**Kick-off: compact air slide table**

Builders of small assembly machines need a one-axis slide that ejects, squares or lightly presses parts where there is little room. We want a double-acting, air-driven slide table with a guided top. We plan 3,000 a year at a factory cost of €180 or less.

**Performance**
- Stroke 10 mm. The user can shorten it by up to 5 mm at the extended end, with hand tools and with tooling fitted.
- At 0.5 MPa, after friction: at least 400 N out and 300 N back.
- Payload 9 kg; static moment 30 N m about the stroke axis.
- Up to 500 mm/s without payload. Speed may fall as payload rises, but we must publish the limits.
- Each end of the stroke absorbs 0.24 J at full pressure, with no metal striking metal.

**Air and surroundings**
- Filtered, unlubricated air at 0.15 to 0.7 MPa; proof pressure 1.05 MPa.
- Indoor factory use, -10 to 60 °C, with no regreasing.

**Size and mass**
- 140 mm long, 140 mm wide and 70 mm high at most, with air fittings, anywhere in the stroke.
- 2.1 kg at most, with fittings.

**Must fit**
- Machine: two M8 bolts from below or two M6 bolts from above, 45 mm apart; two 6 mm pins, also 45 mm apart.
- Tooling on top: four M6 screws on 50 x 56 mm; two 6 mm pins 40 mm apart.
- Tooling in front: four M8 screws on 40 x 18 mm.
- Air: R 1/8 fittings for 6 mm tube, both on one side, with speed set separately for each direction.
- Optional 4 mm round position switches on the opposite side.

The valve and emergency air dump belong to the customer's machine. Processes and suppliers are open.

**Design reasoning**

**Force, knock and height**

1. **Load cases.** I allow 42 N for seal drag, to be tested. Pushing out then needs 442 N at 0.5 MPa, or 884 mm² of piston. The hardest case is the knock at the extended end. If a soft stop gives 0.77 mm, ½ × 2,000 N × 0.77 mm equals 0.24 J plus 687 N × 0.77 mm. I design for 2,000 N.

2. **Two 25 mm bores, side by side.** They give 982 mm²: 491 N out, or 449 N after drag. The 11.94 mm rods leave 758 mm²: 379 N back, or 337 N after drag. A single 32 mm bore gives 402 N before drag and falls short. A single 40 mm bore is strong enough, but adds 15 mm to a 62 mm stack and breaks the 70 mm limit.

3. **Bores 40 mm apart.** Where the bores widen to 26 mm, this leaves 14 mm of metal between them for the mounting and rail screws, and 13 mm outside them for the port threads. One 4 mm cross drilling at each port feeds both bores. A pressed steel ball closes its far end.

**A guide that survives an off-centre stop**

4. **The stop stands at the side.** A stop on the centreline would not twist the table, but rail and mounting bolts fill that line and the table covers it. At the side, a key reaches it with tooling fitted. The price is 2,000 N × 58.5 mm = 117 N m of yaw.

5. **Crossed rollers.** A hardened centre rail faces two hardened guides, with ten 6 x 5.8 mm rollers in each row. Yaw loads the end roller with about 1,250 N; with pitch I estimate 1,400 N. On 4 mm of flank that is about 2,060 MPa, within the roughly 4,000 MPa that steel at 60 HRC stands at rest. Balls of 6 mm on the same flat flanks would exceed 5,000 MPa and dent them.

6. **Row length.** The strip is 73 mm long and travels 5 mm, half the stroke. It ends 0.5 mm inside the 84 mm rail. An eleventh roller would make it 80.2 mm and leave too little travel.

7. **The rods float.** Two rods and a guide would fight over the table's path. Each rod joins the end plate through a flanged bush with 0.5 mm of radial and 0.3 mm of axial play, so the guide alone steers.

**Stopping without metal contact**

8. **Extension.** An M14 x 1.5 bolt with a polyurethane tip meets a block on the table. It takes 0 to 5 mm off the stroke, and a thin nut locks it. If the bolt is backed off, polyurethane washers on the rods end the stroke at about 10.2 mm: they stand 10.5 mm from the rod covers, and the rods first take up 0.3 mm of play.

9. **A tongue holds the adjuster.** The knock acts 27 mm above the middle of the block's seat: 54 N m, or 2.6 kN at each of two M6 screws 20.4 mm apart. Friction holds perhaps 1.4 kN a screw, so screws alone would slip. A 9.98 mm tongue in a 10 mm slot carries the load over the body's height. My worst bearing estimate is 166 MPa, below the alloy's yield of at least 240 MPa.

10. **Retraction.** A polyurethane button on the centreline stands 2.5 mm out of the body. I expect it to give 1.2 mm in a knock. The next contact, piston to head cap, is 2.1 mm away.

**Keeping dry air in**

11. **Widened bore ends.** Each bore opens from 25 to 26 and then 27 mm over 30° cones. The cross drillings enter the 26 mm part, so no piston seal rubs their edges. Retaining rings hold the closures. At proof pressure a head cap carries 531 mm² × 1.05 MPa = 557 N.

12. **Grease for life.** The air brings no oil, so bores, rods, seals and rollers are packed with lithium grease. At 0.15 MPa the return pull is 114 N against the 42 N of drag.

**Making 3,000 a year for €180**

- Body and table: extruded 6061-T6, sawn, milled and hard anodised. The die forms the table's channel and the body's pilot bores and switch grooves, which saves machining from solid. Die casting needs dearer tools and risks pores in the bores, which are honed.
- End plate, adjuster block and stop block: 6061-T6 bar, milled and anodised.
- Rail and guides: O1 tool steel, milled, induction hardened and ground. One guide design serves both sides.
- Rods, bushes and thrust collars: turned 303 stainless. Pistons, magnet holders and rod covers: turned 6061-T6. Seal supports: turned brass. Stop bolt: turned free-cutting steel.
- Head caps and roller spacers: moulded acetal. Bumpers and stop tip: moulded polyurethane. End stoppers for the rows: stamped 304 stainless.
- Bought: rollers, seals, O-rings, retaining rings, magnet, thread inserts, fasteners and flow controls.
- Locating holes and slots are cut 0.04 to 0.045 mm large, because the hard coat closes them. They are gauged after coating.

**Tubes and switches**

Two 6 mm tubes enter elbow flow controls that throttle the exhaust. The elbows point rearward and 20° down, so the front tube passes under the rear elbow. A straight tube dips below the base there (47 mm × tan 20° = 17 mm, from a port 16.5 mm up), so it needs free space beside the slide or an outward bend. Nothing inside is wired. A magnet on the switch-side piston serves optional switches.

**Assembly**

1. Press plugs and rail dowels into the body and snap in the end bumper.
2. Build the pistons on their rods, grease them and insert them from the front. Fit closures and retaining rings.
3. Push rail, greased roller rows and guides together on a flat plate.
4. Put this stack into the table. Fix the shoulder-side guide, set the preload with three screws, then fix the other guide.
5. Lower the unit onto the dowels and screw the rail down from below.
6. Put the thrust collars on the rods, then fit the end plate and bushes. Tighten the rod screws with the table out, holding each rod by its flats.
7. Fit the stops and flow controls. Test leakage, proof pressure, stroke and running at 0.15 MPa.

For service, the head caps come out at the rear. Rod seals come out at the front once end plate, bushes and collars are off.

**Check against the brief**

- Stroke 10 mm, shortened by up to 5 mm: met, with a 6 mm key and a 19 mm spanner at the side.
- Force: met by calculation, 449 N out and 337 N back; drag to be tested.
- 9 kg and 30 N m: met by calculation. The moment puts 30 N m / 28.8 mm = 1,042 N on each row, about 295 N a roller and 950 MPa. Over the seat's half width of 12.5 mm it adds about 1.2 kN to each of the two M6 rail screws. Prying adds about 1.3 kN to each of a guide's two M5 screws (1,042 N × 17.9 mm / 7.3 mm / 2). Both are well under the usual preloads, about 9 and 6 kN. The 9 kg add only 88 N over both rows.
- Speed: 500 mm/s unloaded uses ½ × 1 kg × 0.5² = 0.125 J. The limit to publish is √(0.48 J / (1 kg + payload)), but never above 500 mm/s: 490 mm/s with 1 kg and 219 mm/s with 9 kg. To be tested.
- 0.24 J without metal contact: to be tested at both ends.
- Supply range, proof pressure, temperature and grease life: to be tested.
- Size: met, about 125 mm long when extended, 125.5 mm wide and 62 mm high, within 140 x 140 x 70 mm. The rear elbow overhangs the body by about 7 mm.
- Mass: met by calculation, just under 2 kg against 2.1 kg; to be weighed.
- Machine, tooling and air interfaces: met. Bolts and pins below are 45 mm apart; on top, M6 on 50 x 56 mm and pins at 40 mm; in front, M8 on 40 x 18 mm; both Rp 1/8 ports on one side.
- Switches: the 4.3 mm grooves take them; whether the magnet trips them is to be tested.
- €180: not costed. Extrusion, the shared guide, moulded caps and bought seals serve it, but every piece and the assembly must be priced at 3,000 a year before release.

Trade-offs I accept: the side stop, not the payload, sizes the guide. Full payload and top speed do not go together. The parallel port threads rely on sealant on the taper fittings.

Two dangers I don't accept, and both stay open. The slide itself has neither guard nor brake. You have yet to answer whether the machine can take on both duties; if so, the instructions, not written yet, must say it, and if not, the slide needs a guard and a lock:

- The gaps at end plate and stop close with full force and can crush a finger. The machine must guard both over the whole stroke.
- Without air the table moves freely, so on an upright slide 9 kg can drop by up to 10 mm. The machine must hold the load whenever the air is off.

design.py (build123d, millimetres) builds the pieces and their assembly, and ends with product, the parts list, where each made piece names the folder of its shop programs. Its other words: bodies: what moves as one, the first standing still; joins: how the copies of a body hold; joints: a tree, each at 0 in the pose drawn; after: joints that move first; holds_by: the pair that keeps a setting, or hand, or load; flexible: thin and springy; stops: copies that meet at the end of a range; couples: gears, screws, belts and cables; order: each copy with the way it comes from, and how far; show: about six seconds of the product at work; comes_out: pulls right out; planet: wheels on a carrier; carries: the load of its use; yearly: how many are made in a year; spec: the ratings, loads, sizes and flows of such a product; drives: what moves each axis; tools: tool points with their payload; tolerances: datums, sizes and fits that matter, by piece. Part 1 of 2:

FILE: design.py
"""Air slide table: two 25 mm bores, 10 mm stroke, crossed roller guide, stroke adjuster at the extension end.

x runs from the end plate's outer face to the rear, +y is the adjuster side, the base lies on z = 0.
The table stands retracted and extends toward -x.
"""
import math
from collections import namedtuple

from build123d import *


# ---------------------------------------------------------------- main sizes
LENGTH, WIDTH, HEIGHT = 108, 92, 62
STROKE = 10
EDGE = 0.3  # broken edges
LEAD = 0.5  # lead-in chamfers
POINT = 140  # drill point angle
SIDES = (-1, 1)

# A tapped hole: thread, pitch, tap drill, countersink, thread length, drilled depth (None: right through)
Tapped = namedtuple("Tapped", "d pitch core mouth length depth")
# A hole for a socket screw: clearance, counterbore and its depth
Sunk = namedtuple("Sunk", "d bore depth")

# ---------------------------------------------------------------- body (x from its front face)
BODY_L, BODY_H = 90.5, 33
BODY_X = LENGTH - BODY_L
PAD_W, PAD_H = 25, 37  # the rail's seat
BORE, BORE_PITCH, BORE_Z = 25, 40, BODY_H / 2  # honed to H9; the pitch leaves a side wall deep enough for its threads
BORE_Y = (-BORE_PITCH / 2, BORE_PITCH / 2)
STEP, SEAT_ANGLE = 0.5, 30  # each end of a bore widens in two steps, which are cones that lead the seals in
SEAT_L = STEP / math.tan(math.radians(SEAT_ANGLE))
CHAMBER, CHAMBER_FRONT, CHAMBER_REAR = BORE + 2 * STEP, 35, 16  # the cross drillings open here, where a piston seal passes free
MOUTH, MOUTH_FRONT, MOUTH_REAR = CHAMBER + 2 * STEP, 7.5, 5  # takes a closure's flange
RING_T, RING_GROOVE_D, RING_GROOVE_W, RING_LAND = 1.2, 28.4, 1.3, 2.1  # DIN 472 27 x 1.2
CLOSURE_AT = RING_LAND + RING_GROOVE_W
CLOSURE_PLAY = 0.2  # lets the ring into its groove; the air holds each closure against its ring
MOUNT_FIRST, MOUNT_PITCH = 23.5, 45
MOUNT_X = (MOUNT_FIRST, MOUNT_FIRST + MOUNT_PITCH)
MOUNT = Tapped(8, 1.25, 6.8, 8.6, 16, None)  # M8 from below
MOUNT_BORE, MOUNT_FLOOR = 11, 22  # or an ISO 4762 M6 from above
RAIL_SCREW_X = [x - 11 for x in MOUNT_X]
RAIL_SCREW = Sunk(6.6, 11, 11)
DOWEL_X = [x + 12 for x in MOUNT_X]  # rail dowels above, locating hole and slot below
RAIL_DOWEL, DOWEL_L, DOWEL_GRIP = 5, 12, 0.02  # pressed into an undersize reamed hole
DOWEL_HOLE, DOWEL_SLIP = DOWEL_L / 2 + 1, 0.04  # the piece that goes onto two dowels is reamed oversize
PIN_D, PIN_DEPTH, PIN_SLOT_L = 6, 6, 7  # 6 H9 hole and slot for the user's ISO 2338 pins
PIN_REAMED, PIN_MILLED = PIN_D + 0.04, PIN_D + 0.045  # hole and slot as cut: the hard anodising closes them to the middle of H9
PORT_X = (31, 78)  # retract, extend
PORT = Tapped(9.728, 0.907, 8.62, 10.4, 9.5, 11.5)  # ISO 7-1 Rp 1/8, core reamed, 7.4 of full thread: it seals on an R 1/8 fitting as Rc does
PASSAGE, PLUG_D, PLUG_SEAT, PLUG_DEPTH = 4, 5, 4.92, 5  # cross drillings; each ball burnishes its own sealing band in a reamed seat
PLUG_AT = PLUG_DEPTH - math.sqrt(PLUG_D ** 2 - PASSAGE ** 2) / 2
SWITCH_Z = [BORE_Z + s * 6.5 for s in SIDES]
SWITCH_D, SWITCH_MOUTH, SWITCH_IN = 4.3, 3, 4.5  # round grooves for 4 mm cylinder switches
BUMPER_D, BUMPER_SUNK, BUMPER_Z = 12, 4, 28  # end bumper

# ---------------------------------------------------------------- crossed roller guide
RAIL_L, RAIL_W, RAIL_H, RAIL_X = 84, 27, 12, 20
GUIDE_L, GUIDE_W, GUIDE_AT = 86, 17, 3  # from the table's front face
RACE_GAP, RACE_CHAMFER = 1.8, 0.5
RACE_Y, RACE_Z = (RAIL_W + RACE_GAP) / 2, PAD_H + RAIL_H / 2
GUIDE_Y = RAIL_W / 2 + RACE_GAP + GUIDE_W / 2
ROLLER_D, ROLLER_L, ROLLER_PITCH, ROLLERS = 6, 5.8, 7.2, 10  # sized for the yaw of a knock on the stop, which stands to one side
V_DEPTH = ROLLER_D / math.sqrt(2) - RACE_GAP / 2  # 90 degree groove
RELIEF_W, RELIEF_DEPTH = 1, 4  # grinding relief at its root
FLARE = V_DEPTH + LEAD  # a countersink at each end of the groove leads the rollers in
RAIL_TAP = Tapped(6, 1, 5, 6.6, RAIL_H, None)
GUIDE_HOLE = 5.5  # for button heads: no counterbore weakens the web behind the hardened groove
END_TAP = Tapped(3, 0.5, 2.5, 3.4, 6, 7)
STOPPER_T, STOPPER_INSET, STOPPER_HOLE, STOPPER_R = 1, 0.2, 3.4, 1
STOPPER_Y = (-5.5, 5.5)  # the rail stopper's screws
SPACER_X, SPACER_T, SPACER_H = 62, 1.5, 9.8
WINDOW_W, WINDOW_H = 6.2, 8.2
RIB_T, RIB_REACH, RIB_TIP = ROLLER_PITCH - WINDOW_W, 3.8, 3
SPACER_L = ROLLERS * ROLLER_PITCH + RIB_T
LIP_L, LIP_H, LIP_LAND, LIP_GAP = 1.5, 0.3, 0.2, 0.2  # a roller, 8.06 across its rims, snaps in between lips that stand 7.6 apart

# ---------------------------------------------------------------- table (x from its front face, z from its skirts)
PLATE_T = 15
TABLE_L, TABLE_Z = 92, BODY_H + 1
TABLE_H = HEIGHT - TABLE_Z
STRIP_IN, STRIP_OUT, STRIP_H, STRIP_SLOPE = 19, 37, 1, 0.6  # raised mounting strips, with sloping sides
BEVEL = 3
DECK_H = TABLE_H - STRIP_H
SEAT_H = PAD_H + RAIL_H - TABLE_Z  # the guides' seat
SHOULDER_Y, PRELOAD_GAP = GUIDE_Y + GUIDE_W / 2, 0.5
VAULT_Y, VAULT_H = 16, 18.5  # clears the rail
TOOL_X, TOOL_Y = (15, 65), 28
INSERT = Tapped(7.3, 1, 6.3, 7.7, TABLE_H - SEAT_H, None)  # DIN 8140 seat of an M6 wire thread insert
TOOL_THREAD, INSERT_L, INSERT_SUNK = 6, 12, 0.75
GUIDE_SCREW_X, GUIDE_SCREW_Y = (23, 56), 25
GUIDE_TAP = Tapped(5, 0.8, 4.2, 6.6, TABLE_H - SEAT_H, None)
PIN_X, PIN_SLOT_X = TOOL_X[0], TOOL_X[0] + 40
ACCESS_D, ACCESS_X = 12, [BODY_X + x - PLATE_T for x in MOUNT_X]
PRELOAD_X, PRELOAD_L = (23, 51, 79), 12  # set screws, spread along the roller row
PRELOAD_TAP = Tapped(5, 0.8, 4.2, 5.6, WIDTH / 2 - SHOULDER_Y - PRELOAD_GAP, None)
PLATE_TAP = Tapped(6, 1, 5, 6.6, 13.5, 15.5)

# ---------------------------------------------------------------- end plate (heights from the base)
PLATE_Z, PLATE_TOP = 1, TABLE_Z + DECK_H
PLATE_SCREW = Sunk(6.6, 11, 6.5)
PLATE_SCREW_Y, PLATE_SCREW_Z, PLATE_DOWEL_Z, PLATE_DOWEL = 38.5, 42, 53, 4
FLOAT = Sunk(11, 20, 7)  # room for the floating bushes
FRONT_TAP = Tapped(8, 1.25, 6.8, 8.6, PLATE_T, None)  # tooling holes
FRONT_TAP_Z = (34, 52)  # above the rods

# ---------------------------------------------------------------- cylinders
BUSH_D, BUSH_FLANGE, BUSH_FLANGE_T, BUSH_BORE, BUSH_SINK = 10, 18, 4, 6.6, 13.44
BUSH_PLAY = 0.3  # the sleeve is longer than the plate's web, so that it floats
BUSH_L = BUSH_FLANGE_T + PLATE_T - FLOAT.depth + BUSH_PLAY
BUSH_X = FLOAT.depth - BUSH_FLANGE_T
COLLAR_T, COLLAR_WEB, COLLAR_SOCKET = 3, 1.6, 11.1  # pushes the plate; its socket sits on the end of the rod
ROD_BORE, ROD_D, ROD_L = 12, 11.94, 46
ROD_X = BUSH_X + BUSH_L + COLLAR_WEB
NECK_D, NECK_L, ROD_LEAD_ANGLE = 11, 9, 15  # the rod seal's lip, 11.5 free, clears the neck and rides up a cone
ROD_LEAD = (ROD_D - NECK_D) / 2 / math.tan(math.radians(ROD_LEAD_ANGLE))
ROD_FLATS, ROD_FLATS_L = 9, 8.5  # on the neck; with the table out, 7 of them lie open to a DIN 3110 spanner
ROD_TAP = Tapped(6, 1, 5, 6.6, 13, 15)
STUD_D, STUD_PITCH, STUD_L, STUD_THREAD, STUD_CHAMFER = 8, 1.25, 18, 14.5, 0.8
HOLDER_D, HOLDER_T, HOLDER_BORE, HUB_D, HUB_L = 24.5, 3, 8.1, 14.9, 3.1
MAGNET_D, MAGNET_BORE, MAGNET_T = 23, 15, 3
PISTON_D, PISTON_L, PISTON_GROOVE_D, PISTON_GROOVE_W = 24.85, 12, 18, 2.8
PISTON_GROOVE_AT = (PISTON_L - PISTON_GROOVE_W) / 2
PISTON_TAP = Tapped(STUD_D, STUD_PITCH, 6.8, 8.6, 14, 16)  # blind, so that no air passes the seal along the thread
BOSS_D, BOSS_L, BOSS_FLATS, BOSS_FLATS_L = 16, 7.5, 13, 5  # closes the thread, and takes a spanner
HOLDER_X = ROD_X + ROD_L
PISTON_X = HOLDER_X + HOLDER_T + HUB_L
CUSHION_D, CUSHION_BORE, CUSHION_T = 19, 11.6, 2  # rod bumper: stretched onto the rod, and captive behind the cover
SUPPORT_BORE, SUPPORT_T, SUPPORT_PLAY = 12.4, 2.5, 0.1
SUPPORT_SPIGOT = 6.5  # sets the rod seal back, so that the rod's cone stays 2 short of it
COVER_X = BODY_X + CLOSURE_AT + SUPPORT_T
COVER_L, COVER_LAND, COVER_NOSE, COVER_GROOVE_AT, COVER_PLAY = 27, 15, 19, 7, 0.12
ROD_SEAL_D, ROD_SEAL_L, ROD_SEAL_ROOM = 18, 4, 4.5
ORING_BORE, ORING_CORD, ORING_GROOVE_D, ORING_GROOVE_W = 23, 1.5, 23.6, 2.1
CAP_L, CAP_LAND, CAP_GROOVE_AT, CAP_PLAY = 14, 6.5, 3, 0.2
CAP_NOSE, CAP_MOUTH, CAP_HOLLOW, CAP_FLOOR, DRAFT = 23, 21, 18, 3, 1
GATE_FLAT = 0.45  # on the cap's flange: the gate's stub stands on it, clear of the bore's mouth

# ---------------------------------------------------------------- stroke adjuster
ADJUSTER_X, ADJUSTER_L, ADJUSTER_W, ADJUSTER_TOP = 21, 16, 26, 52.5
ADJUSTER_Y, ADJUSTER_Z = WIDTH / 2, 0.3  # its foot
ADJUSTER_H, ADJUSTER_SEAT_H = ADJUSTER_TOP - ADJUSTER_Z, BODY_H - ADJUSTER_Z
SLOT_W, TONGUE_PLAY, FLANK_PLACE = 10, 0.02, 0.01  # a close slip fit: each flank of slot and tongue is held to its place, plus or minus
TONGUE_W, TONGUE_H = SLOT_W - TONGUE_PLAY, 3.8  # in the body's slot, up its whole side: it takes the knock
SLOT_DEPTH, SLOT_R = TONGUE_H + 0.2, 0.5  # the shoulders seat, and clamp the slot's lips; the tongue clears its floor
ADJUSTER_RELIEF = 1  # clear of the table above its seat
ADJUSTER_SCREW_Z = [BORE_Z + s * 10.2 for s in SIDES]
ADJUSTER_TAP = Tapped(6, 1, 5, 6.4, 9, 10.5)  # flat-bottomed, it stops short of the bore
BLOCK_SCREW = Sunk(6.6, 10.4, 6)
ADJUSTER_SCREW = BLOCK_SCREW._replace(depth=7.5)
BLOCK_PLAY = 0.1  # of the stop block in its pocket
STOP_X, STOP_L, STOP_W, STOP_H = 50, 31, 26, 17
STOP_Y, STOP_SCREW_PITCH = WIDTH / 2 - BEVEL, 15
STOP_TAP = Tapped(6, 1, 5, 6.4, STOP_Y - SHOULDER_Y, None)
BOLT_Y, BOLT_Z, BOLT_L = 58.5, 43.5, 30
BOLT = Tapped(14, 1.5, 12.5, 14.4, ADJUSTER_L, None)  # ISO 261 fine thread, drawn plain
BOLT_CHAMFER, SOCKET, SOCKET_DEPTH, SOCKET_PILOT, SOCKET_PILOT_DEPTH = 1, 6.05, 6, 6.1, 8
TIP_D, TIP_T, TIP_STEM, TIP_STEM_L = 11, 2.5, 7, 4.5  # the stem stands on its pocket's floor and shares the load
ADJUST, ADJUSTED = 5, 1  # what the bolt can take off the stroke, and what it is set to take off
BOLT_X = STOP_X - (STROKE - ADJUSTED) - TIP_T - BOLT_L
NUT_AF, NUT_T, NUT_TURNED = 19, 5, 15
SQUEEZE, CORE_PIN = 0.3, 3  # polyurethane plugs: oversize in their pockets, cored hole
BEAD, BEAD_LEAD, BEAD_LAND, BEAD_PLAY = 0.5, 1, 2, 0.2  # each snaps behind its pocket's land with a bead

# ---------------------------------------------------------------- flow controls (z from the port face)
FLOW_IN, FLOW_COLLAR, FLOW_D, FLOW_H, FLOW_SHANK = 5, 3.4, 14.2, 14, 10
FLOW_HEX, FLOW_HEX_H = 12, 2.8
FLOW_ARM_Z, FLOW_ARM_D, FLOW_ARM_L, TUBE_D = FLOW_COLLAR + FLOW_H / 2, 11.5, 19, 6  # push-in for 6 mm tube
FLOW_SWIVEL = 20  # the elbows point to the rear and down, so that the front tube passes under the rear elbow
FLOW_TOP = FLOW_COLLAR + FLOW_H + FLOW_HEX_H
NEEDLE_D, NEEDLE_PITCH, NEEDLE_LIFT, NEEDLE_SEAT, NEEDLE_SEAT_Z = 4, 0.5, 5, 2.5, 7
KNOB_D, KNOB_H, KNOB_TOP, LOCK_D, LOCK_H = 8, 3.2, 33.5, 11, 2.7
LOCK_Z = KNOB_TOP - KNOB_H - LOCK_H

UP = (Align.CENTER, Align.CENTER, Align.MIN)
DOWN = (Align.CENTER, Align.CENTER, Align.MAX)
# Turns that point a piece's or a hole's own z axis
TO_REAR, TO_FRONT, TO_PORTS, TO_SWITCHES, TO_BASE = (0, 90, 0), (0, -90, 0), (-90, 0, 0), (90, 0, 0), (180, 0, 0)


# ---------------------------------------------------------------- features, cut at the current locations
def point_length(d):
    return d / 2 / math.tan(math.radians(POINT / 2))


def countersink(d, mouth):
    Cone(d / 2, mouth / 2, (mouth - d) / 2, align=DOWN, mode=Mode.SUBTRACT)


def plain_hole(d, depth, lead=0):
    Cylinder(d / 2, depth, align=DOWN, mode=Mode.SUBTRACT)
    if lead:
        countersink(d, d + 2 * lead)


def drilled_hole(d, depth, lead=0):
    plain_hole(d, depth, lead)
    with Locations((0, 0, -depth)):
        Cone(0, d / 2, point_length(d), align=DOWN, mode=Mode.SUBTRACT)


def tapped_hole(t, flat=False):
    plain_hole(t.d, t.length)
    countersink(t.d, t.mouth)
    if t.depth:
        (plain_hole if flat else drilled_hole)(t.core, t.depth)


def sunk_hole(s, through):
    plain_hole(s.d, through)
    plain_hole(s.bore, s.depth, EDGE)


def dowel_hole(d):
    """Reamed for half the dowel's length, with room under it."""
    drilled_hole(d, DOWEL_HOLE, EDGE)


def bead_room(d):
    return d + 2 * BEAD + BEAD_PLAY


def plug_pocket(d, depth):
    """A pocket that is undercut for a plug's bead."""
    plain_hole(d, depth, LEAD)
    with Locations((0, 0, -BEAD_LAND)):
        plain_hole(bead_room(d), depth - BEAD_LAND)


def plug_stem(d, length):
    """(radius, z) of a plug under z = 0: lead-in, bead and stem."""
    r, crest, neck = (d + SQUEEZE) / 2, d / 2 + BEAD, -BEAD_LAND - BEAD_PLAY
    return [(0, -length), (d / 2 - EDGE, -length), (crest, BEAD_LEAD - length), (crest, neck), (r, neck), (r, 0)]


def pin_slot():
    """The user's locating slot, as a solid under z = 0."""
    with BuildPart(mode=Mode.PRIVATE) as slot:
        with BuildSketch():
            SlotOverall(PIN_SLOT_L, PIN_D)
        extrude(amount=-PIN_DEPTH)
        with BuildSketch():
            SlotOverall(PIN_SLOT_L + 2 * EDGE, PIN_D + 2 * EDGE)
        extrude(amount=-EDGE, taper=45)
    return slot.part


def outline(points, plane=Plane.XZ):
    """A closed sketch through points; in the default plane they are (radius, z) of a turned piece."""
    with BuildSketch(plane, mode=Mode.PRIVATE) as sketch:
        with BuildLine():
            Polyline(*points, close=True)
        make_face()
    return sketch.sketch


def mirrored(half):
    return half + [(-y, z) for y, z in reversed(half)]


# ---------------------------------------------------------------- body
def body_section():
    half = [(WIDTH / 2 - LEAD, 0), (WIDTH / 2, LEAD), (WIDTH / 2, BODY_H - LEAD), (WIDTH / 2 - LEAD, BODY_H),
            (PAD_W / 2 + 1, BODY_H), (PAD_W / 2, BODY_H + 1), (PAD_W / 2, PAD_H)]
    return mirrored(half)


def mouth_profile(depth, chamber):
    """One end of a bore: chamfer, ring groove, conical seat, chamber and lead-in cone, under z = 0."""
    r, groove = MOUTH / 2, RING_GROOVE_D / 2
    return [(0, 0), (r + LEAD, 0), (r, -LEAD), (r, -RING_LAND), (groove, -RING_LAND), (groove, -CLOSURE_AT),
            (r, -CLOSURE_AT), (r, -depth), (CHAMBER / 2, -depth - SEAT_L),
            (CHAMBER / 2, -chamber), (BORE / 2, -chamber - SEAT_L), (0, -chamber - SEAT_L)]


def make_mouth(depth, chamber):
    with BuildPart(mode=Mode.PRIVATE) as mouth:
        revolve(outline(mouth_profile(depth, chamber)), Axis.Z)
    return mouth.part


def make_body():
    front_mouth, rear_mouth, slot = make_mouth(MOUTH_FRONT, CHAMBER_FRONT), make_mouth(MOUTH_REAR, CHAMBER_REAR), pin_slot()
    with BuildPart() as body:
        with BuildSketch(Plane.YZ):  # the extruded section, with bores and switch grooves
            Polygon(*body_section(), align=None)
            with Locations(*[(y, BORE_Z) for y in BORE_Y]):
                Circle(BORE / 2, mode=Mode.SUBTRACT)
            with Locations(*[(SWITCH_IN - WIDTH / 2, z) for z in SWITCH_Z]):
                Circle(SWITCH_D / 2, mode=Mode.SUBTRACT)
                Rectangle(SWITCH_IN, SWITCH_MOUTH, align=(Align.MAX, Align.CENTER), mode=Mode.SUBTRACT)
        extrude(amount=BODY_L)
        with Locations(*[Location((0, y, BORE_Z), TO_FRONT) for y in BORE_Y]):
            add(front_mouth, mode=Mode.SUBTRACT)
        with Locations(*[Location((BODY_L, y, BORE_Z), TO_REAR) for y in BORE_Y]):
            add(rear_mouth, mode=Mode.SUBTRACT)
        with Locations(Location((0, 0, BUMPER_Z), TO_FRONT)):
            plug_pocket(BUMPER_D, BUMPER_SUNK)
        # base: mounting threads, rail screws, locating hole and slot
        with Locations(*[Location((x, 0, 0), TO_BASE) for x in MOUNT_X]):
            tapped_hole(MOUNT)
            plain_hole(MOUNT.core, PAD_H)
        with Locations(*[Location((x, 0, 0), TO_BASE) for x in RAIL_SCREW_X]):
            sunk_hole(RAIL_SCREW, PAD_H)
        with Locations(Location((DOWEL_X[1], 0, 0), TO_BASE)):
            plain_hole(PIN_D, PIN_DEPTH, EDGE)
        with Locations(Location((DOWEL_X[0], 0, 0), TO_BASE)):
            add(slot, mode=Mode.SUBTRACT)
        # top: counterbores of the mounting bolts, rail dowels
        with Locations(*[(x, 0, PAD_H) for x in MOUNT_X]):
            plain_hole(MOUNT_BORE, PAD_H - MOUNT_FLOOR, EDGE)
        with Locations(*[(x, 0, PAD_H) for x in DOWEL_X]):
            dowel_hole(RAIL_DOWEL - DOWEL_GRIP)
        # each port leads into a cross drilling through both bores, plugged at the far side
        with Locations(*[Location((x, WIDTH / 2, BORE_Z), TO_PORTS) for x in PORT_X]):
            tapped_hole(PORT)
            plain_hole(PASSAGE, WIDTH)
        with Locations(*[Location((x, -WIDTH / 2, BORE_Z), TO_SWITCHES) for x in PORT_X]):
            drilled_hole(PLUG_SEAT, PLUG_DEPTH, EDGE)
        # slot and threads of the adjuster block
        adjuster_x = ADJUSTER_X + ADJUSTER_L / 2 - BODY_X
        with BuildSketch(), Locations((adjuster_x, ADJUSTER_Y)):
            RectangleRounded(SLOT_W, 2 * SLOT_DEPTH, SLOT_R)
        extrude(amount=BODY_H, mode=Mode.SUBTRACT)
        with Locations(*[Location((adjuster_x, ADJUSTER_Y - SLOT_DEPTH, z), TO_PORTS) for z in ADJUSTER_SCREW_Z]):
            tapped_hole(ADJUSTER_TAP, flat=True)
    return body.part


# ---------------------------------------------------------------- table and end plate
def table_section():
    top = [(WIDTH / 2 - LEAD, 0), (WIDTH / 2, LEAD), (WIDTH / 2, DECK_H - BEVEL), (WIDTH / 2 - BEVEL, DECK_H),
           (STRIP_OUT + STRIP_SLOPE, DECK_H), (STRIP_OUT, TABLE_H), (STRIP_IN, TABLE_H), (STRIP_IN - STRIP_SLOPE, DECK_H)]
    loose = -SHOULDER_Y - PRELOAD_GAP
    channel = [(loose - LEAD, 0), (loose, LEAD), (loose, SEAT_H), (-VAULT_Y, SEAT_H), (1 - VAULT_Y, VAULT_H), (VAULT_Y - 1, VAULT_H),
               (VAULT_Y, SEAT_H), (SHOULDER_Y, SEAT_H), (SHOULDER_Y, LEAD), (SHOULDER_Y + LEAD, 0)]
    return mirrored(top) + channel


def make_table():
    slot = pin_slot()
    with BuildPart() as table:
        extrude(outline(table_section(), Plane.YZ), TABLE_L, dir=(1, 0, 0))
        with Locations(*[(x, s * TOOL_Y, TABLE_H) for x in TOOL_X for s in SIDES]):
            tapped_hole(INSERT)
        with Locations(*[(x, s * GUIDE_SCREW_Y, TABLE_H) for x in GUIDE_SCREW_X for s in SIDES]):
            tapped_hole(GUIDE_TAP)
        with Locations(*[(x, 0, DECK_H) for x in ACCESS_X]):
            plain_hole(ACCESS_D, DECK_H, EDGE)
        with Locations((PIN_X, 0, DECK_H)):
            plain_hole(PIN_D, PIN_DEPTH, EDGE)
        with Locations((PIN_SLOT_X, 0, DECK_H)):
            add(slot, mode=Mode.SUBTRACT)
        # pocket and threads of the stop block
        stop_x = STOP_X + STOP_L / 2 - PLATE_T
        with Locations((stop_x, WIDTH / 2, 0)):
            Box(STOP_L + BLOCK_PLAY, 2 * BEVEL, TABLE_H, align=UP, mode=Mode.SUBTRACT)
        with Locations(*[Location((stop_x + s * STOP_SCREW_PITCH / 2, STOP_Y, BOLT_Z - TABLE_Z), TO_PORTS) for s in SIDES]):
            tapped_hole(STOP_TAP)
        with Locations(*[Location((x, -WIDTH / 2, RACE_Z - TABLE_Z), TO_SWITCHES) for x in PRELOAD_X]):
            tapped_hole(PRELOAD_TAP)
        # front face: screws and dowels of the end plate
        with Locations(*[Location((0, s * PLATE_SCREW_Y, PLATE_SCREW_Z - TABLE_Z), TO_FRONT) for s in SIDES]):
            tapped_hole(PLATE_TAP)
        with Locations(*[Location((0, s * PLATE_SCREW_Y, PLATE_DOWEL_Z - TABLE_Z), TO_FRONT) for s in SIDES]):
            dowel_hole(PLATE_DOWEL - DOWEL_GRIP)
    return table.part


def plate_section():
    h = PLATE_TOP - PLATE_Z
    return mirrored([(WIDTH / 2 - LEAD, 0), (WIDTH / 2, LEAD), (WIDTH / 2, h - BEVEL), (WIDTH / 2 - BEVEL, h)])


def make_end_plate():
    with BuildPart() as plate:
        extrude(outline(plate_section(), Plane.YZ), PLATE_T, dir=(1, 0, 0))
        chamfer(plate.edges().filter_by(Plane.YZ), EDGE)
        with Locations(*[Location((0, y, BORE_Z - PLATE_Z), TO_FRONT) for y in BORE_Y]):
            sunk_hole(FLOAT, PLATE_T)
        with Locations(*[Location((0, s * PLATE_SCREW_Y, PLATE_SCREW_Z - PLATE_Z), TO_FRONT) for s in SIDES]):
            sunk_hole(PLATE_SCREW, PLATE_T)
        with Locations(*[Location((0, y, z - PLATE_Z), TO_FRONT) for y in BORE_Y for z in FRONT_TAP_Z]):
            tapped_hole(FRONT_TAP)
        with Locations(*[Location((PLATE_T, s * PLATE_SCREW_Y, PLATE_DOWEL_Z - PLATE_Z), TO_REAR) for s in SIDES]):
            dowel_hole(PLATE_DOWEL + DOWEL_SLIP)
    return plate.part


# ---------------------------------------------------------------- crossed roller guide
def flank(y, grooved=True):
    """The +y side of a rail from the bottom up: chamfers, and the V groove with its relief."""
    h, c, root = RAIL_H / 2, RACE_CHAMFER, RELIEF_W / 2
    groove = [(y, -V_DEPTH), (y - V_DEPTH + root, -root), (y - RELIEF_DEPTH, -root)] if grooved else []
    lower = [(y - c, -h), (y, c - h), *groove]
    return lower + [(u, -z) for u, z in reversed(lower)]


def make_rail():
    with BuildPart() as rail:
        extrude(outline(mirrored(flank(RAIL_W / 2)), Plane.YZ), RAIL_L, dir=(1, 0, 0))
        with Locations(*[Location((x, s * RAIL_W / 2, 0), way) for x in (0, RAIL_L) for s, way in zip(SIDES, (TO_SWITCHES, TO_PORTS))]):
            countersink(0, 2 * FLARE)
        shift = BODY_X - RAIL_X
        with Locations(*[Location((x + shift, 0, -RAIL_H / 2), TO_BASE) for x in RAIL_SCREW_X]):
            tapped_hole(RAIL_TAP)
        with Locations(*[Location((x + shift, 0, -RAIL_H / 2), TO_BASE) for x in DOWEL_X]):
            plain_hole(RAIL_DOWEL + DOWEL_SLIP, RAIL_H, LEAD)
        with Locations(*[Location((x + shift, 0, -RAIL_H / 2), TO_BASE) for x in MOUNT_X]):
            plain_hole(MOUNT_BORE, RAIL_H, EDGE)
        with Locations(*[Location((x, y, 0), way) for x, way in ((0, TO_FRONT), (RAIL_L, TO_REAR)) for y in STOPPER_Y]):
            tapped_hole(END_TAP)
    return rail.part


def make_guide():
    """Its groove faces -y; turned over, the same piece serves on the other side."""
    section = flank(GUIDE_W / 2, grooved=False) + [(-y, z) for y, z in reversed(flank(GUIDE_W / 2))]
    with BuildPart() as guide:
        extrude(outline(section, Plane.YZ), GUIDE_L, dir=(1, 0, 0))
        with Locations(*[Location((x, -GUIDE_W / 2, 0), TO_SWITCHES) for x in (0, GUIDE_L)]):
            countersink(0, 2 * FLARE)
        with Locations(*[(x - GUIDE_AT, GUIDE_SCREW_Y - GUIDE_Y, RAIL_H / 2) for x in GUIDE_SCREW_X]):
            plain_hole(GUIDE_HOLE, RAIL_H)
        with Locations(Location((0, 0, 0), TO_FRONT), Location((GUIDE_L, 0, 0), TO_REAR)):
            tapped_hole(END_TAP)
    return guide.part


def make_stopper(width, holes):
    with BuildPart() as stopper:
        with BuildSketch():
            RectangleRounded(RAIL_H - 2 * STOPPER_INSET, width - 2 * STOPPER_INSET, STOPPER_R)
            with Locations(*[(0, y) for y in holes]):
                Circle(STOPPER_HOLE / 2, mode=Mode.SUBTRACT)
        extrude(amount=STOPPER_T)
    return stopper.part


def make_rail_stopper():
    return make_stopper(RAIL_W, STOPPER_Y)


def make_guide_stopper():
    return make_stopper(GUIDE_W, [0])


def lip_places():
    """Four lips a window, two on each face, staggered so that the mould opens straight."""
    turns = ((0, 0, 0), (0, 0, 180), (0, 180, 0), (180, 0, 0))
    return [Location(((k - (ROLLERS - 1) / 2) * ROLLER_PITCH, 0, 0), turn) for k in range(ROLLERS) for turn in turns]


def make_roller_spacer():
    """A strip with a window for each roller, whose lips keep it captive at its tilt; the ribs between them ride in the V grooves."""
    face, sill = SPACER_T / 2, WINDOW_H / 2
    rib = mirrored([(RIB_REACH - RIB_TIP, -RIB_TIP), (RIB_REACH - face, -face), (RIB_REACH - face, face), (RIB_REACH - RIB_TIP, RIB_TIP)])
    lip = [(sill, face), (sill - LIP_H, face), (sill - LIP_H, face - LIP_LAND), (sill, face - LIP_LAND - LIP_H)]
    with BuildPart() as spacer:
        with BuildSketch():
            RectangleRounded(SPACER_L, SPACER_H, LEAD)
            with GridLocations(ROLLER_PITCH, 0, ROLLERS, 1):
                Rectangle(WINDOW_W, WINDOW_H, mode=Mode.SUBTRACT)
        extrude(amount=face, both=True)
        with BuildSketch(*[Plane.YZ.offset((k - ROLLERS / 2) * ROLLER_PITCH) for k in range(ROLLERS + 1)]):
            Polygon(*rib, align=None)
        extrude(amount=RIB_T / 2, both=True)
        with BuildSketch(*[Plane(place * Plane.YZ.offset((LIP_GAP + LIP_L) / 2).location) for place in lip_places()]):
            Polygon(*lip, align=None)
        extrude(amount=LIP_L / 2, both=True)
    return spacer.part


def make_roller():
    with BuildPart() as roller:
        Cylinder(ROLLER_D / 2, ROLLER_L)
        chamfer(roller.edges().filter_by(GeomType.CIRCLE), 0.2)
    return roller.part


# ---------------------------------------------------------------- cylinders; round pieces lie along their z axis
def make_rod():
    r, neck, stud, end = ROD_D / 2, NECK_D / 2, STUD_D / 2, ROD_L + STUD_L
    with BuildPart() as rod:
        revolve(outline([(0, 0), (neck - EDGE, 0), (neck, EDGE), (neck, NECK_L), (r, NECK_L + ROD_LEAD), (r, ROD_L - EDGE), (r - EDGE, ROD_L),
                         (stud, ROD_L), (stud, end - STUD_CHAMFER), (stud - STUD_CHAMFER, end), (0, end)]), Axis.Z)
        with Locations(Location((0, 0, 0), TO_BASE)):
            tapped_hole(ROD_TAP)
        with Locations(*[(0, s * (ROD_FLATS + ROD_D) / 2, 0) for s in SIDES]):  # spanner flats
            Box(ROD_D, ROD_D, ROD_FLATS_L, align=UP, mode=Mode.SUBTRACT)
    return rod.part


def make_magnet_holder():
    r, hub, top = HOLDER_D / 2, HUB_D / 2, HOLDER_T + HUB_L
    with BuildPart() as holder:
        revolve(outline([(0, 0), (r - EDGE, 0), (r, EDGE), (r, HOLDER_T - EDGE), (r - EDGE, HOLDER_T), (hub, HOLDER_T),
                         (hub, top - EDGE), (hub - EDGE, top), (0, top)]), Axis.Z)
        with Locations(Location((0, 0, 0), TO_BASE)):
            plain_hole(HOLDER_BORE, top, LEAD)
    return holder.part


def groove(r, root, at, width):
    """Points of a seal groove in a profile that runs toward +z."""
    return [(r, at), (root, at), (root, at + width), (r, at + width)]


def make_piston():
    r, boss, end = PISTON_D / 2, BOSS_D / 2, PISTON_L + BOSS_L
    with BuildPart() as piston:
        revolve(outline([(0, 0), (r - LEAD, 0), (r, LEAD), *groove(r, PISTON_GROOVE_D / 2, PISTON_GROOVE_AT, PISTON_GROOVE_W),
                         (r, PISTON_L - LEAD), (r - LEAD, PISTON_L), (boss, PISTON_L), (boss, end - LEAD), (boss - LEAD, end), (0, end)]), Axis.Z)
        with Locations(Location((0, 0, 0), TO_BASE)):
            tapped_hole(PISTON_TAP)
        with Locations(*[(0, s * (BOSS_FLATS + BOSS_D) / 2, end) for s in SIDES]):  # spanner flats
            Box(BOSS_D, BOSS_D, BOSS_FLATS_L, align=DOWN, mode=Mode.SUBTRACT)
    return piston.part


def closure_flange(mouth_depth, start, play):
    """Flange of a rod cover or head cap that begins at start in the mouth, with the cone that stops it going in."""
    cone = mouth_depth - CLOSURE_PLAY - start + play / 2 / math.tan(math.radians(SEAT_ANGLE))
    return [((MOUTH - play) / 2, 0), ((MOUTH - play) / 2, cone), ((CHAMBER - play) / 2, cone + SEAT_L)]


def make_rod_cover():
    r, nose = (CHAMBER - COVER_PLAY) / 2, COVER_NOSE / 2
    with BuildPart() as cover:
        revolve(outline([(0, 0), *closure_flange(MOUTH_FRONT, CLOSURE_AT + SUPPORT_T, COVER_PLAY),
                         *groove(r, ORING_GROOVE_D / 2, COVER_GROOVE_AT, ORING_GROOVE_W), (r, COVER_LAND - LEAD), (r - LEAD, COVER_LAND),
                         (nose, COVER_LAND), (nose, COVER_L - LEAD), (nose - LEAD, COVER_L), (0, COVER_L)]), Axis.Z)
        with Locations((0, 0, COVER_L)):
            plain_hole(ROD_BORE, COVER_L, LEAD)  # the rod's bearing, H7 before it is hard anodised
        with Locations(Location((0, 0, 0), TO_BASE)):
            plain_hole(ROD_SEAL_D, SUPPORT_SPIGOT + ROD_SEAL_ROOM, LEAD)
    return cover.part


def make_seal_support():
    r, spigot, end = (MOUTH - SUPPORT_PLAY) / 2, (ROD_SEAL_D - SUPPORT_PLAY) / 2, SUPPORT_T + SUPPORT_SPIGOT
    with BuildPart() as support:
        revolve(outline([(0, 0), (r - EDGE, 0), (r, EDGE), (r, SUPPORT_T - EDGE), (r - EDGE, SUPPORT_T), (spigot, SUPPORT_T),
                         (spigot, end - EDGE), (spigot - EDGE, end), (0, end)]), Axis.Z)
        with Locations((0, 0, end)):
            plain_hole(SUPPORT_BORE, end)
    return support.part


def make_head_cap():
    """A cup, open to the outside; the air passes round its nose."""
    r, lean = (CHAMBER - CAP_PLAY) / 2, math.tan(math.radians(DRAFT))
    nose, floor = CAP_NOSE / 2 - lean * (CAP_L - CAP_LAND), CAP_L - CAP_FLOOR
    hollow = CAP_HOLLOW / 2 - lean * (floor - CAP_LAND)
    with BuildPart() as cap:
        revolve(outline([(CAP_MOUTH / 2, 0), *closure_flange(MOUTH_REAR, CLOSURE_AT, CAP_PLAY),
                         *groove(r, ORING_GROOVE_D / 2, CAP_GROOVE_AT, ORING_GROOVE_W), (r, CAP_LAND - EDGE), (r - EDGE, CAP_LAND),
                         (CAP_NOSE / 2, CAP_LAND), (nose, CAP_L), (0, CAP_L), (0, floor), (hollow, floor), (CAP_HOLLOW / 2, CAP_LAND)]), Axis.Z)
        rims = cap.edges().filter_by(GeomType.CIRCLE).group_by(Axis.Z)
        inner, outer = rims[-2], rims[-1]
        fillet(inner, 1)
        fillet(outer, 2.5)
        with Locations(((MOUTH - CAP_PLAY) / 2, 0, 0)):
            Box(2 * GATE_FLAT, MOUTH, CAP_GROOVE_AT, align=UP, mode=Mode.SUBTRACT)
    return cap.part


def make_floating_bush():
    r, flange = BUSH_D / 2, BUSH_FLANGE / 2
    with BuildPart() as bush:
        revolve(outline([(0, 0), (flange - EDGE, 0), (flange, EDGE), (flange, BUSH_FLANGE_T - EDGE), (flange - EDGE, BUSH_FLANGE_T),
                         (r, BUSH_FLANGE_T), (r, BUSH_L - EDGE), (r - EDGE, BUSH_L), (0, BUSH_L)]), Axis.Z)
        with Locations(Location((0, 0, 0), TO_BASE)):
            plain_hole(BUSH_BORE, BUSH_L)
            countersink(BUSH_BORE, BUSH_SINK)  # ISO 10642 M6
    return bush.part


def make_thrust_collar():
    with BuildPart() as collar:
        Cylinder(BUSH_FLANGE / 2, COLLAR_T, align=UP)
        chamfer(collar.edges().filter_by(GeomType.CIRCLE), EDGE)
        with Locations((0, 0, COLLAR_T)):
            plain_hole(BUSH_BORE, COLLAR_T)
            plain_hole(COLLAR_SOCKET, COLLAR_T - COLLAR_WEB, EDGE)
    return collar.part


def make_ring(outside, bore, thickness):
    with BuildPart() as ring:
        with BuildSketch():
            Circle(outside / 2)
            Circle(bore / 2, mode=Mode.SUBTRACT)
        extrude(amount=thickness)
    return ring.part


def make_rod_bumper():
    return make_ring(CUSHION_D, CUSHION_BORE, CUSHION_T)


def make_end_bumper():
    """z = 0 lies in the body's front face."""
    r, top = (BUMPER_D + SQUEEZE) / 2, BODY_X - PLATE_T
    with BuildPart() as bumper:
        revolve(outline([*plug_stem(BUMPER_D, BUMPER_SUNK)[:-1], (r, top - LEAD), (r - LEAD, top), (0, top)]), Axis.Z)
        with Locations(Location((0, 0, -BUMPER_SUNK), TO_BASE)):
            plain_hole(CORE_PIN + 1, BUMPER_SUNK - 1)
    return bumper.part


def make_piston_seal():
    """Round-crowned, double-acting; drawn free, so its crown stands into the bore."""
    root, crown, foot, stem = PISTON_GROOVE_D / 2, BORE / 2 + 0.45, 1.2, 0.75
    with BuildPart() as seal:
        with BuildSketch(Plane.XZ):
            with BuildLine():
                Polyline((crown - stem, stem), (root + 1.2, stem), (root + 1.1, foot), (root, foot),
                         (root, -foot), (root + 1.1, -foot), (root + 1.2, -stem), (crown - stem, -stem))
                ThreePointArc((crown - stem, -stem), (crown, 0), (crown - stem, stem))
            make_face()
        revolve(axis=Axis.Z)
    return seal.part


def make_rod_seal():
    """U section, open toward the pressure; drawn free, so its lips stand into rod and pocket."""
    inner, outer, waist = ROD_BORE / 2, ROD_SEAL_D / 2, ROD_SEAL_L * 0.55
    with BuildPart() as seal:
        revolve(outline([(inner + 0.1, 0), (outer - 0.1, 0), (outer - 0.1, waist), (outer + 0.25, ROD_SEAL_L), (outer - 0.6, ROD_SEAL_L),
                         ((inner + outer) / 2, waist), (inner + 0.6, ROD_SEAL_L), (inner - 0.25, ROD_SEAL_L), (inner + 0.1, waist)]), Axis.Z)
    return seal.part


def make_o_ring():
    with BuildPart() as ring:
        Torus((ORING_BORE + ORING_CORD) / 2, ORING_CORD / 2)
    return ring.part


def make_retaining_ring():
    """DIN 472, as it sits in its groove; the lugs lie toward -x."""
    r = RING_GROOVE_D / 2
    lugs = [(-(r - 2.1) * math.cos(math.radians(22)), s * (r - 2.1) * math.sin(math.radians(22))) for s in SIDES]
    with BuildPart() as ring:
        with BuildSketch():
            Circle(r)
            with Locations((-0.5, 0)):
                Circle(r - 2.3, mode=Mode.SUBTRACT)
            with Locations(*lugs):
                Circle(1.9)
                Circle(0.9, mode=Mode.SUBTRACT)
            with Locations((-r, 0)):
                Rectangle(r, 5.2, mode=Mode.SUBTRACT)
        extrude(amount=RING_T)
    return ring.part


# ---------------------------------------------------------------- stroke adjuster
def make_adjuster_block():
    """y = 0 lies in the body's side."""
    side = [(0, 0), (ADJUSTER_W, 0), (ADJUSTER_W, ADJUSTER_H), (ADJUSTER_RELIEF, ADJUSTER_H), (ADJUSTER_RELIEF, ADJUSTER_SEAT_H), (0, ADJUSTER_SEAT_H)]
    tongue = mirrored([(TONGUE_W / 2, 0), (TONGUE_W / 2, SLOT_R - TONGUE_H), (TONGUE_W / 2 - SLOT_R, -TONGUE_H)])
    with BuildPart() as block:
        extrude(outline(side, Plane.YZ), ADJUSTER_L, dir=(1, 0, 0))
        chamfer(block.faces().sort_by(Axis.Y)[-1].edges(), EDGE)
        extrude(outline([(ADJUSTER_L / 2 + x, y) for x, y in tongue], Plane.XY), ADJUSTER_SEAT_H, dir=(0, 0, 1))
        with Locations(Location((0, BOLT_Y - ADJUSTER_Y, BOLT_Z - ADJUSTER_Z), TO_FRONT)):
            tapped_hole(BOLT)
        with Locations(*[Location((ADJUSTER_L / 2, ADJUSTER_W, z - ADJUSTER_Z), TO_PORTS) for z in ADJUSTER_SCREW_Z]):
            sunk_hole(ADJUSTER_SCREW, ADJUSTER_W + TONGUE_H)
    return block.part


def make_stop_block():
    """z = 0 lies in the table's pocket."""
    with BuildPart() as block:
        Box(STOP_L, STOP_H, STOP_W, align=UP)
        chamfer(block.edges().filter_by(Plane.XY), EDGE)
        with Locations((0, 0, STOP_W)), GridLocations(STOP_SCREW_PITCH, 0, 2, 1):
            sunk_hole(BLOCK_SCREW, STOP_W)
    return block.part


def make_stop_bolt():
    with BuildPart() as bolt:
        Cylinder(BOLT.d / 2, BOLT_L, align=UP)
        chamfer(bolt.edges().filter_by(GeomType.CIRCLE), BOLT_CHAMFER)
        with Locations((0, 0, BOLT_L)):
            plug_pocket(TIP_STEM, TIP_STEM_L)
        with Locations(Location((0, 0, 0), TO_BASE)):
            drilled_hole(SOCKET_PILOT, SOCKET_PILOT_DEPTH, LEAD)
        with BuildSketch():
            RegularPolygon(SOCKET / 2, 6, major_radius=False)  # ISO 2936 key, 6 mm
        extrude(amount=SOCKET_DEPTH, mode=Mode.SUBTRACT)
    return bolt.part


def make_stop_tip():
    r = TIP_D / 2
    with BuildPart() as tip:
        revolve(outline([*plug_stem(TIP_STEM, TIP_STEM_L), (r, 0), (r, TIP_T - EDGE), (r - EDGE, TIP_T), (0, TIP_T)]), Axis.Z)
        with Locations(Location((0, 0, -TIP_STEM_L), TO_BASE)):
            plain_hole(CORE_PIN, TIP_STEM_L - LEAD)
    return tip.part


def make_lock_nut():
    flat, corner = NUT_AF / 2, NUT_AF / math.sqrt(3)
    rise = (corner - flat) * math.tan(math.radians(30))
    with BuildPart() as nut:
        with BuildSketch():
            RegularPolygon(flat, 6, major_radius=False, rotation=30)
        extrude(amount=NUT_T)
        revolve(outline([(BOLT.d / 2, 0), (flat - 0.1, 0), (corner + 0.1, rise), (corner + 0.1, NUT_T - rise),
                         (flat - 0.1, NUT_T), (BOLT.d / 2, NUT_T)]), Axis.Z, mode=Mode.INTERSECT)
    return nut.part


# ---------------------------------------------------------------- bought flow control, without its check valve and seals
def make_flow_stud():
    with BuildPart() as stud:
        revolve(outline([(PASSAGE / 2, -FLOW_IN), (PORT.d / 2 - LEAD, -FLOW_IN), (PORT.d / 2, LEAD - FLOW_IN), (PORT.d / 2, FLOW_COLLAR - 1.2),
                         (FLOW_HEX / 2, FLOW_COLLAR - 1.2), (FLOW_HEX / 2, FLOW_COLLAR), (FLOW_SHANK / 2, FLOW_COLLAR), (FLOW_SHANK / 2, FLOW_TOP),
                         (NEEDLE_D / 2, FLOW_TOP), (NEEDLE_D / 2, FLOW_ARM_Z + 3), (3, FLOW_ARM_Z + 3), (3, NEEDLE_SEAT_Z),
                         (NEEDLE_SEAT / 2, NEEDLE_SEAT_Z), (NEEDLE_SEAT / 2, NEEDLE_SEAT_Z - 1), (PASSAGE / 2, NEEDLE_SEAT_Z - 2)]), Axis.Z)
        with BuildSketch(Plane.XY.offset(FLOW_TOP)):
            RegularPolygon(FLOW_HEX / 2, 6, major_radius=False, rotation=30 - FLOW_SWIVEL)
            Circle(NEEDLE_D / 2, mode=Mode.SUBTRACT)
        extrude(amount=-FLOW_HEX_H)
        with Locations(Location((FLOW_SHANK, 0, FLOW_ARM_Z), TO_REAR)):
            plain_hole(PASSAGE, FLOW_SHANK)
    return stud.part


def make_flow_elbow():
    with BuildPart() as elbow:
        with Locations((0, 0, FLOW_ARM_Z)):
            Cylinder(FLOW_D / 2, FLOW_H)
        chamfer(elbow.edges().filter_by(GeomType.CIRCLE), LEAD)
        with Locations(Location((0, 0, FLOW_ARM_Z), TO_REAR)):
            Cylinder(FLOW_ARM_D / 2, FLOW_ARM_L - 2.5, align=UP)
            Cylinder(TUBE_D / 2 + 1, FLOW_ARM_L, align=UP)
        with Locations(Location((FLOW_ARM_L, 0, FLOW_ARM_Z), TO_REAR)):
            Cylinder(FLOW_ARM_D / 2 - LEAD, 1.2, align=DOWN)  # release collar
            plain_hole(TUBE_D, 11, LEAD)
            plain_hole(PASSAGE, FLOW_ARM_L)
        with Locations((0, 0, FLOW_TOP)):
            plain_hole(FLOW_SHANK, FLOW_TOP)
    return elbow.part


def knurled(d, flutes, z):
    with BuildSketch(Plane.XY.offset(z), mode=Mode.PRIVATE) as disc:
        Circle(d / 2)
        with PolarLocations(d / 2, flutes):
            Rectangle(0.5, 0.5, rotation=45, mode=Mode.SUBTRACT)
    return disc.sketch


def make_flow_needle():
    seat = NEEDLE_SEAT_Z + NEEDLE_LIFT
    with BuildPart() as needle:
        revolve(outline([(0, seat - 1), (NEEDLE_SEAT / 2 - 0.6, seat - 1), (NEEDLE_SEAT / 2, seat), (NEEDLE_D / 2, seat),
                         (NEEDLE_D / 2, KNOB_TOP), (0, KNOB_TOP)]), Axis.Z)
        extrude(knurled(KNOB_D, 20, KNOB_TOP), -KNOB_H)
    return needle.part


def make_flow_lock_nut():
    with BuildPart() as nut:
        extrude(knurled(LOCK_D, 28, 0), LOCK_H)
        Hole(NEEDLE_D / 2)
    return nut.part


# ---------------------------------------------------------------- standard parts
def shank(d, length):
    end = min(0.12 * d, 0.6)
    return [(0, -length), (d / 2 - end, -length), (d / 2, end - length)]


def make_screw(profile, key, top, depth):
    with BuildPart() as screw:
        revolve(outline(profile), Axis.Z)
        with BuildSketch(Plane.XY.offset(top)):
            RegularPolygon(key / 2, 6, major_radius=False)
        extrude(amount=-depth, mode=Mode.SUBTRACT)
    return screw.part


def make_cap_screw(length):  # ISO 4762 M6
    d, head, key = 6, 10, 5
    return make_screw([*shank(d, length), (d / 2, 0), (head / 2, 0), (head / 2, 0.9 * d), (0.45 * head, d), (0, d)], key, d, 0.55 * d)


def make_button_screw(d, length):  # ISO 7380
    r, h, key = 0.95 * d, 0.55 * d, {3: 2, 5: 3}[d]
    return make_screw([*shank(d, length), (d / 2, 0), (r, 0), (r, 0.15 * h), (0.9 * r, 0.4 * h), (0.45 * r, h), (0, h)], key, h, 0.6 * h)


def make_countersunk_screw():  # ISO 10642 M6 x 25
    return make_screw([*shank(6, 25), (3, 3 - BUSH_SINK / 2), (BUSH_SINK / 2, 0), (0, 0)], 4, 0, 2.6)


def make_set_screw():  # ISO 4026 M5 x 12
    return make_screw([*shank(5, PRELOAD_L), (2.5, 0), (0, 0)], 2.5, 0, 4.7)


def make_dowel(d):  # ISO 2338 sizes
    with BuildPart() as dowel:
        Cylinder(d / 2, DOWEL_L, align=UP)
        chamfer(dowel.edges().filter_by(GeomType.CIRCLE), d / 10)
    return dowel.part


def make_ball():
    with BuildPart() as ball:
        Sphere(PLUG_D / 2)
    return ball.part


def on_port(x):
    return Location((BODY_X + x, WIDTH / 2, BORE_Z), TO_PORTS) * Rot(0, 0, FLOW_SWIVEL)


# Each roller lies across its neighbour; its own z axis is the one that it turns about as the table extends.
ROLLER_PLACES = [Location((SPACER_X + (k - (ROLLERS - 1) / 2) * ROLLER_PITCH, s * RACE_Y, RACE_Z), (45 * (-1) ** k + 90 * (1 - s), 0, 0))
                 for s in SIDES for k in range(ROLLERS)]

if __name__ == "__main__":
    block_screw, rail_stopper, guide_stopper, small_screw = make_cap_screw(30), make_rail_stopper(), make_guide_stopper(), make_button_screw(3, 6)
    guide, roller, spacer, o_ring, retaining_ring = make_guide(), make_roller(), make_roller_spacer(), make_o_ring(), make_retaining_ring()

    def at(places, piece):
        return [place * piece for place in places]

    def in_bores(x, way=TO_REAR):
        return [Location((x, y, BORE_Z), way) for y in BORE_Y]

    guide_x = PLATE_T + GUIDE_AT
    rail_ends = [Location((RAIL_X, 0, RACE_Z), TO_FRONT), Location((RAIL_X + RAIL_L, 0, RACE_Z), TO_REAR)]
    guide_ends = [Location((guide_x + x, s * GUIDE_Y, RACE_Z), way) for x, way in ((0, TO_FRONT), (GUIDE_L, TO_REAR)) for s in SIDES]
    ports = [on_port(x) for x in PORT_X]
    on_bolt = Location((BOLT_X, BOLT_Y, BOLT_Z), TO_REAR)
    stop_block = Location((STOP_X + STOP_L / 2, STOP_Y, BOLT_Z), TO_PORTS)
    cap_x = LENGTH - CLOSURE_AT

    assembly = Compound(children=[
        Location((BODY_X, 0, 0)) * make_body(),  # Body-1
        *at([Location((BODY_X + x, PLUG_AT - WIDTH / 2, BORE_Z)) for x in PORT_X], make_ball()),  # Passage plug
        Location((BODY_X, 0, BUMPER_Z), TO_FRONT) * make_end_bumper(),  # End bumper-1
        *at(in_bores(COVER_X), make_rod_cover()),  # Rod cover
        *at(in_bores(COVER_X + SUPPORT_SPIGOT), make_rod_seal()),  # Rod seal
        *at(in_bores(COVER_X - SUPPORT_T), make_seal_support()),  # Seal support
        *at(in_bores(cap_x, TO_FRONT), make_head_cap()),  # Head cap
        *at(in_bores(COVER_X + COVER_GROOVE_AT + ORING_GROOVE_W / 2), o_ring),  # O-ring
        *at(in_bores(cap_x - CAP_GROOVE_AT - ORING_GROOVE_W / 2), o_ring),  # O-ring
        *at(in_bores(BODY_X + CLOSURE_AT - RING_T), retaining_ring),  # Retaining ring
        *at(in_bores(cap_x), retaining_ring),  # Retaining ring
        *at(in_bores(ROD_X), make_rod()),  # Rod
        *at(in_bores(HOLDER_X - CUSHION_T), make_rod_bumper()),  # Rod bumper
        *at(in_bores(HOLDER_X), make_magnet_holder()),  # Magnet holder
        in_bores(HOLDER_X + HOLDER_T)[0] * make_ring(MAGNET_D, MAGNET_BORE, MAGNET_T),  # Magnet-1
        *at(in_bores(PISTON_X), make_piston()),  # Piston
        *at(in_bores(PISTON_X + PISTON_L / 2), make_piston_seal()),  # Piston seal
        *at(in_bores(ROD_X - COLLAR_WEB), make_thrust_collar()),  # Thrust collar
        *at(in_bores(BUSH_X), make_floating_bush()),  # Floating bush
        *at(in_bores(BUSH_X, TO_FRONT), make_countersunk_screw()),  # Rod screw
        Location((RAIL_X, 0, RACE_Z)) * make_rail(),  # Rail-1
        *at([Location((BODY_X + x, 0, PAD_H - DOWEL_L / 2)) for x in DOWEL_X], make_dowel(RAIL_DOWEL)),  # Rail dowel
        *at([Location((BODY_X + x, 0, RAIL_SCREW.depth), TO_BASE) for x in RAIL_SCREW_X], make_cap_screw(35)),  # Rail screw
        *at(rail_ends, rail_stopper),  # Rail stopper
        *at([end * Pos(0, y, STOPPER_T) for end in rail_ends for y in STOPPER_Y], small_screw),  # Stopper screw
        *at([Location((SPACER_X, s * RACE_Y, RACE_Z), TO_SWITCHES) for s in SIDES], spacer),  # Roller spacer
        *at(ROLLER_PLACES, roller),  # Roller
        Location((guide_x, -GUIDE_Y, RACE_Z), TO_BASE) * guide,  # Guide-1
        Location((guide_x, GUIDE_Y, RACE_Z)) * guide,  # Guide-2
        *at([Location((PLATE_T + x, s * GUIDE_SCREW_Y, PAD_H), TO_BASE) for s in SIDES for x in GUIDE_SCREW_X], make_button_screw(5, 22)),  # Guide screw
        *at(guide_ends, guide_stopper),  # Guide stopper
        *at([end * Pos(0, 0, STOPPER_T) for end in guide_ends], small_screw),  # Stopper screw
        Location((PLATE_T, 0, TABLE_Z)) * make_table(),  # Table-1
        *at([Location((PLATE_T + x, s * TOOL_Y, HEIGHT - INSERT_SUNK - INSERT_L)) for x in TOOL_X for s in SIDES], make_ring(INSERT.d, TOOL_THREAD, INSERT_L)),  # Thread insert
        *at([Location((PLATE_T + x, -SHOULDER_Y - PRELOAD_L, RACE_Z), TO_SWITCHES) for x in PRELOAD_X], make_set_screw()),  # Preload screw
        Location((0, 0, PLATE_Z)) * make_end_plate(),  # End plate-1
        *at([Location((PLATE_T - DOWEL_L / 2, s * PLATE_SCREW_Y, PLATE_DOWEL_Z), TO_REAR) for s in SIDES], make_dowel(PLATE_DOWEL)),  # Plate dowel
        *at([Location((PLATE_SCREW.depth, s * PLATE_SCREW_Y, PLATE_SCREW_Z), TO_FRONT) for s in SIDES], make_cap_screw(20)),  # Plate screw
        Location((ADJUSTER_X, ADJUSTER_Y, ADJUSTER_Z)) * make_adjuster_block(),  # Adjuster block-1
        *at([Location((ADJUSTER_X + ADJUSTER_L / 2, ADJUSTER_Y + ADJUSTER_W - ADJUSTER_SCREW.depth, z), TO_PORTS) for z in ADJUSTER_SCREW_Z], block_screw),  # Block screw
        stop_block * make_stop_block(),  # Stop block-1
        *at([stop_block * Pos(s * STOP_SCREW_PITCH / 2, 0, STOP_W - BLOCK_SCREW.depth) for s in SIDES], block_screw),  # Block screw
        on_bolt * make_stop_bolt(),  # Stop bolt-1
        on_bolt * Pos(0, 0, BOLT_L) * make_stop_tip(),  # Stop tip-1
        on_bolt * Pos(0, 0, ADJUSTER_X - NUT_T - BOLT_X) * Rot(0, 0, NUT_TURNED) * make_lock_nut(),  # Lock nut-1
        *at(ports, make_flow_stud()),  # Flow control stud
        *at(ports, make_flow_elbow()),  # Flow control elbow
        *at(ports, make_flow_needle()),  # Flow control needle
        *at([port * Pos(0, 0, LOCK_Z) for port in ports], make_flow_lock_nut()),  # Flow control nut
    ])


# ---------------------------------------------------------------- product
def copies(name, *numbers):
    return [f"{name}-{n}" for n in numbers]


def thread(male, d, pitch, z0, z1):
    return {"male": male, "d": d, "pitch": pitch, "from": [0, 0, z0], "to": [0, 0, z1]}


def put(names, way, travel):
    return {"put": names, "from": way, "travel": travel}


def flanks_held(x, y, width):
    """The two flanks of the adjuster's slot or tongue, about its middle at x."""
    return {"features": [{"at": [x + s * width / 2, y, BODY_H / 2], "place": FLANK_PLACE} for s in SIDES]}


def made(name, material, finish, **more):
    return {name: {"folder": name.lower().replace(" ", "_"), "material": material, "finish": finish, **more}}


FRONT, REAR, PORT_SIDE, SWITCH_SIDE, ABOVE, BELOW = [-1, 0, 0], [1, 0, 0], [0, 1, 0], [0, -1, 0], [0, 0, 1], [0, 0, -1]
ALLOY, ANODISED = "aluminium 6061-T6", "satin anodised aluminium"
FLOW_CONTROL = "elbow flow control valve R1/8 with thread sealant, for 6 mm tube, meter-out, 1 MPa"
# The air carries no oil: bores, rods, seal grooves, rod bearings and roller rows are greased for life as they are put together.
GREASED = "packed with NLGI 2 lithium soap grease"
PUSH_AREA = 2 * math.pi / 4 * BORE ** 2  # mm2
RATED_MPA, PEAK_MPA, PROOF_MPA = 0.5, 0.7, 1.05
PAYLOAD_KG, MOMENT_NM = 9, 30
TOP_SPEED, IMPACT_J, MOVING_KG = 500, 0.24, 1  # mm/s; what the rubber stops may take; table, guides and pistons
# Top speed and full payload don't go together: the flow controls are set to this speed, 490 mm/s with 1 kg and 219 with 9.
ALLOWED_SPEED = {kg: min(TOP_SPEED, round(1000 * math.sqrt(2 * IMPACT_J / (MOVING_KG + kg)))) for kg in range(PAYLOAD_KG + 1)}
KNOCK_N = 2000  # on the stop bolt's tip, when it takes that energy at full pressure
BOLT_OUT, BOLT_IN = [360 * (mm - ADJUSTED) / BOLT.pitch for mm in (0, ADJUST)]
NEEDLE_SHUT, NEEDLE_LOCKED = [360 * mm / NEEDLE_PITCH for mm in (NEEDLE_LIFT, LOCK_Z - FLOW_TOP)]
# The slide knocks at every stroke, so screws and pistons take medium thread lock, which a key or spanner can still undo.
THREAD_LOCKED = {
    "Body-1": copies("Block screw", 1, 2),
    "Rail-1": [*copies("Rail screw", 1, 2), *copies("Stopper screw", 1, 2, 3, 4)],
    "Table-1": [*copies("Guide screw", 1, 2, 3, 4), *copies("Preload screw", 1, 2, 3), *copies("Plate screw", 1, 2), *copies("Block screw", 3, 4)],
    **{f"Guide-{n}": copies("Stopper screw", n + 4, n + 6) for n in (1, 2)},
    **{f"Rod-{n}": [f"Piston-{n}", f"Rod screw-{n}"] for n in (1, 2)},
}


def piston_steps(n):
    magnet = [put(["Magnet-1"], REAR, 20)] if n == 1 else []
    return {"group": f"piston {n}", "steps": [
        {"put": [f"Rod-{n}"]}, put([f"Magnet holder-{n}"], REAR, 25), *magnet, put([f"Piston-{n}"], REAR, 20),
        put([f"Piston seal-{n}"], REAR, 15), put([f"Rod bumper-{n}"], FRONT, 50)]}


def closure_steps(n):
    return [{"group": f"rod cover {n}", "steps": [{"put": [f"Rod cover-{n}"]}, put([f"O-ring-{n}"], REAR, 25),
                                                  put([f"Rod seal-{n}"], FRONT, 15), put([f"Seal support-{n}"], FRONT, 10)]},
            put([f"@rod cover {n}"], FRONT, 40),
            {"group": f"head cap {n}", "steps": [{"put": [f"Head cap-{n}"]}, put([f"O-ring-{n + 2}"], FRONT, 25)]},
            put([f"@head cap {n}"], REAR, 30)]
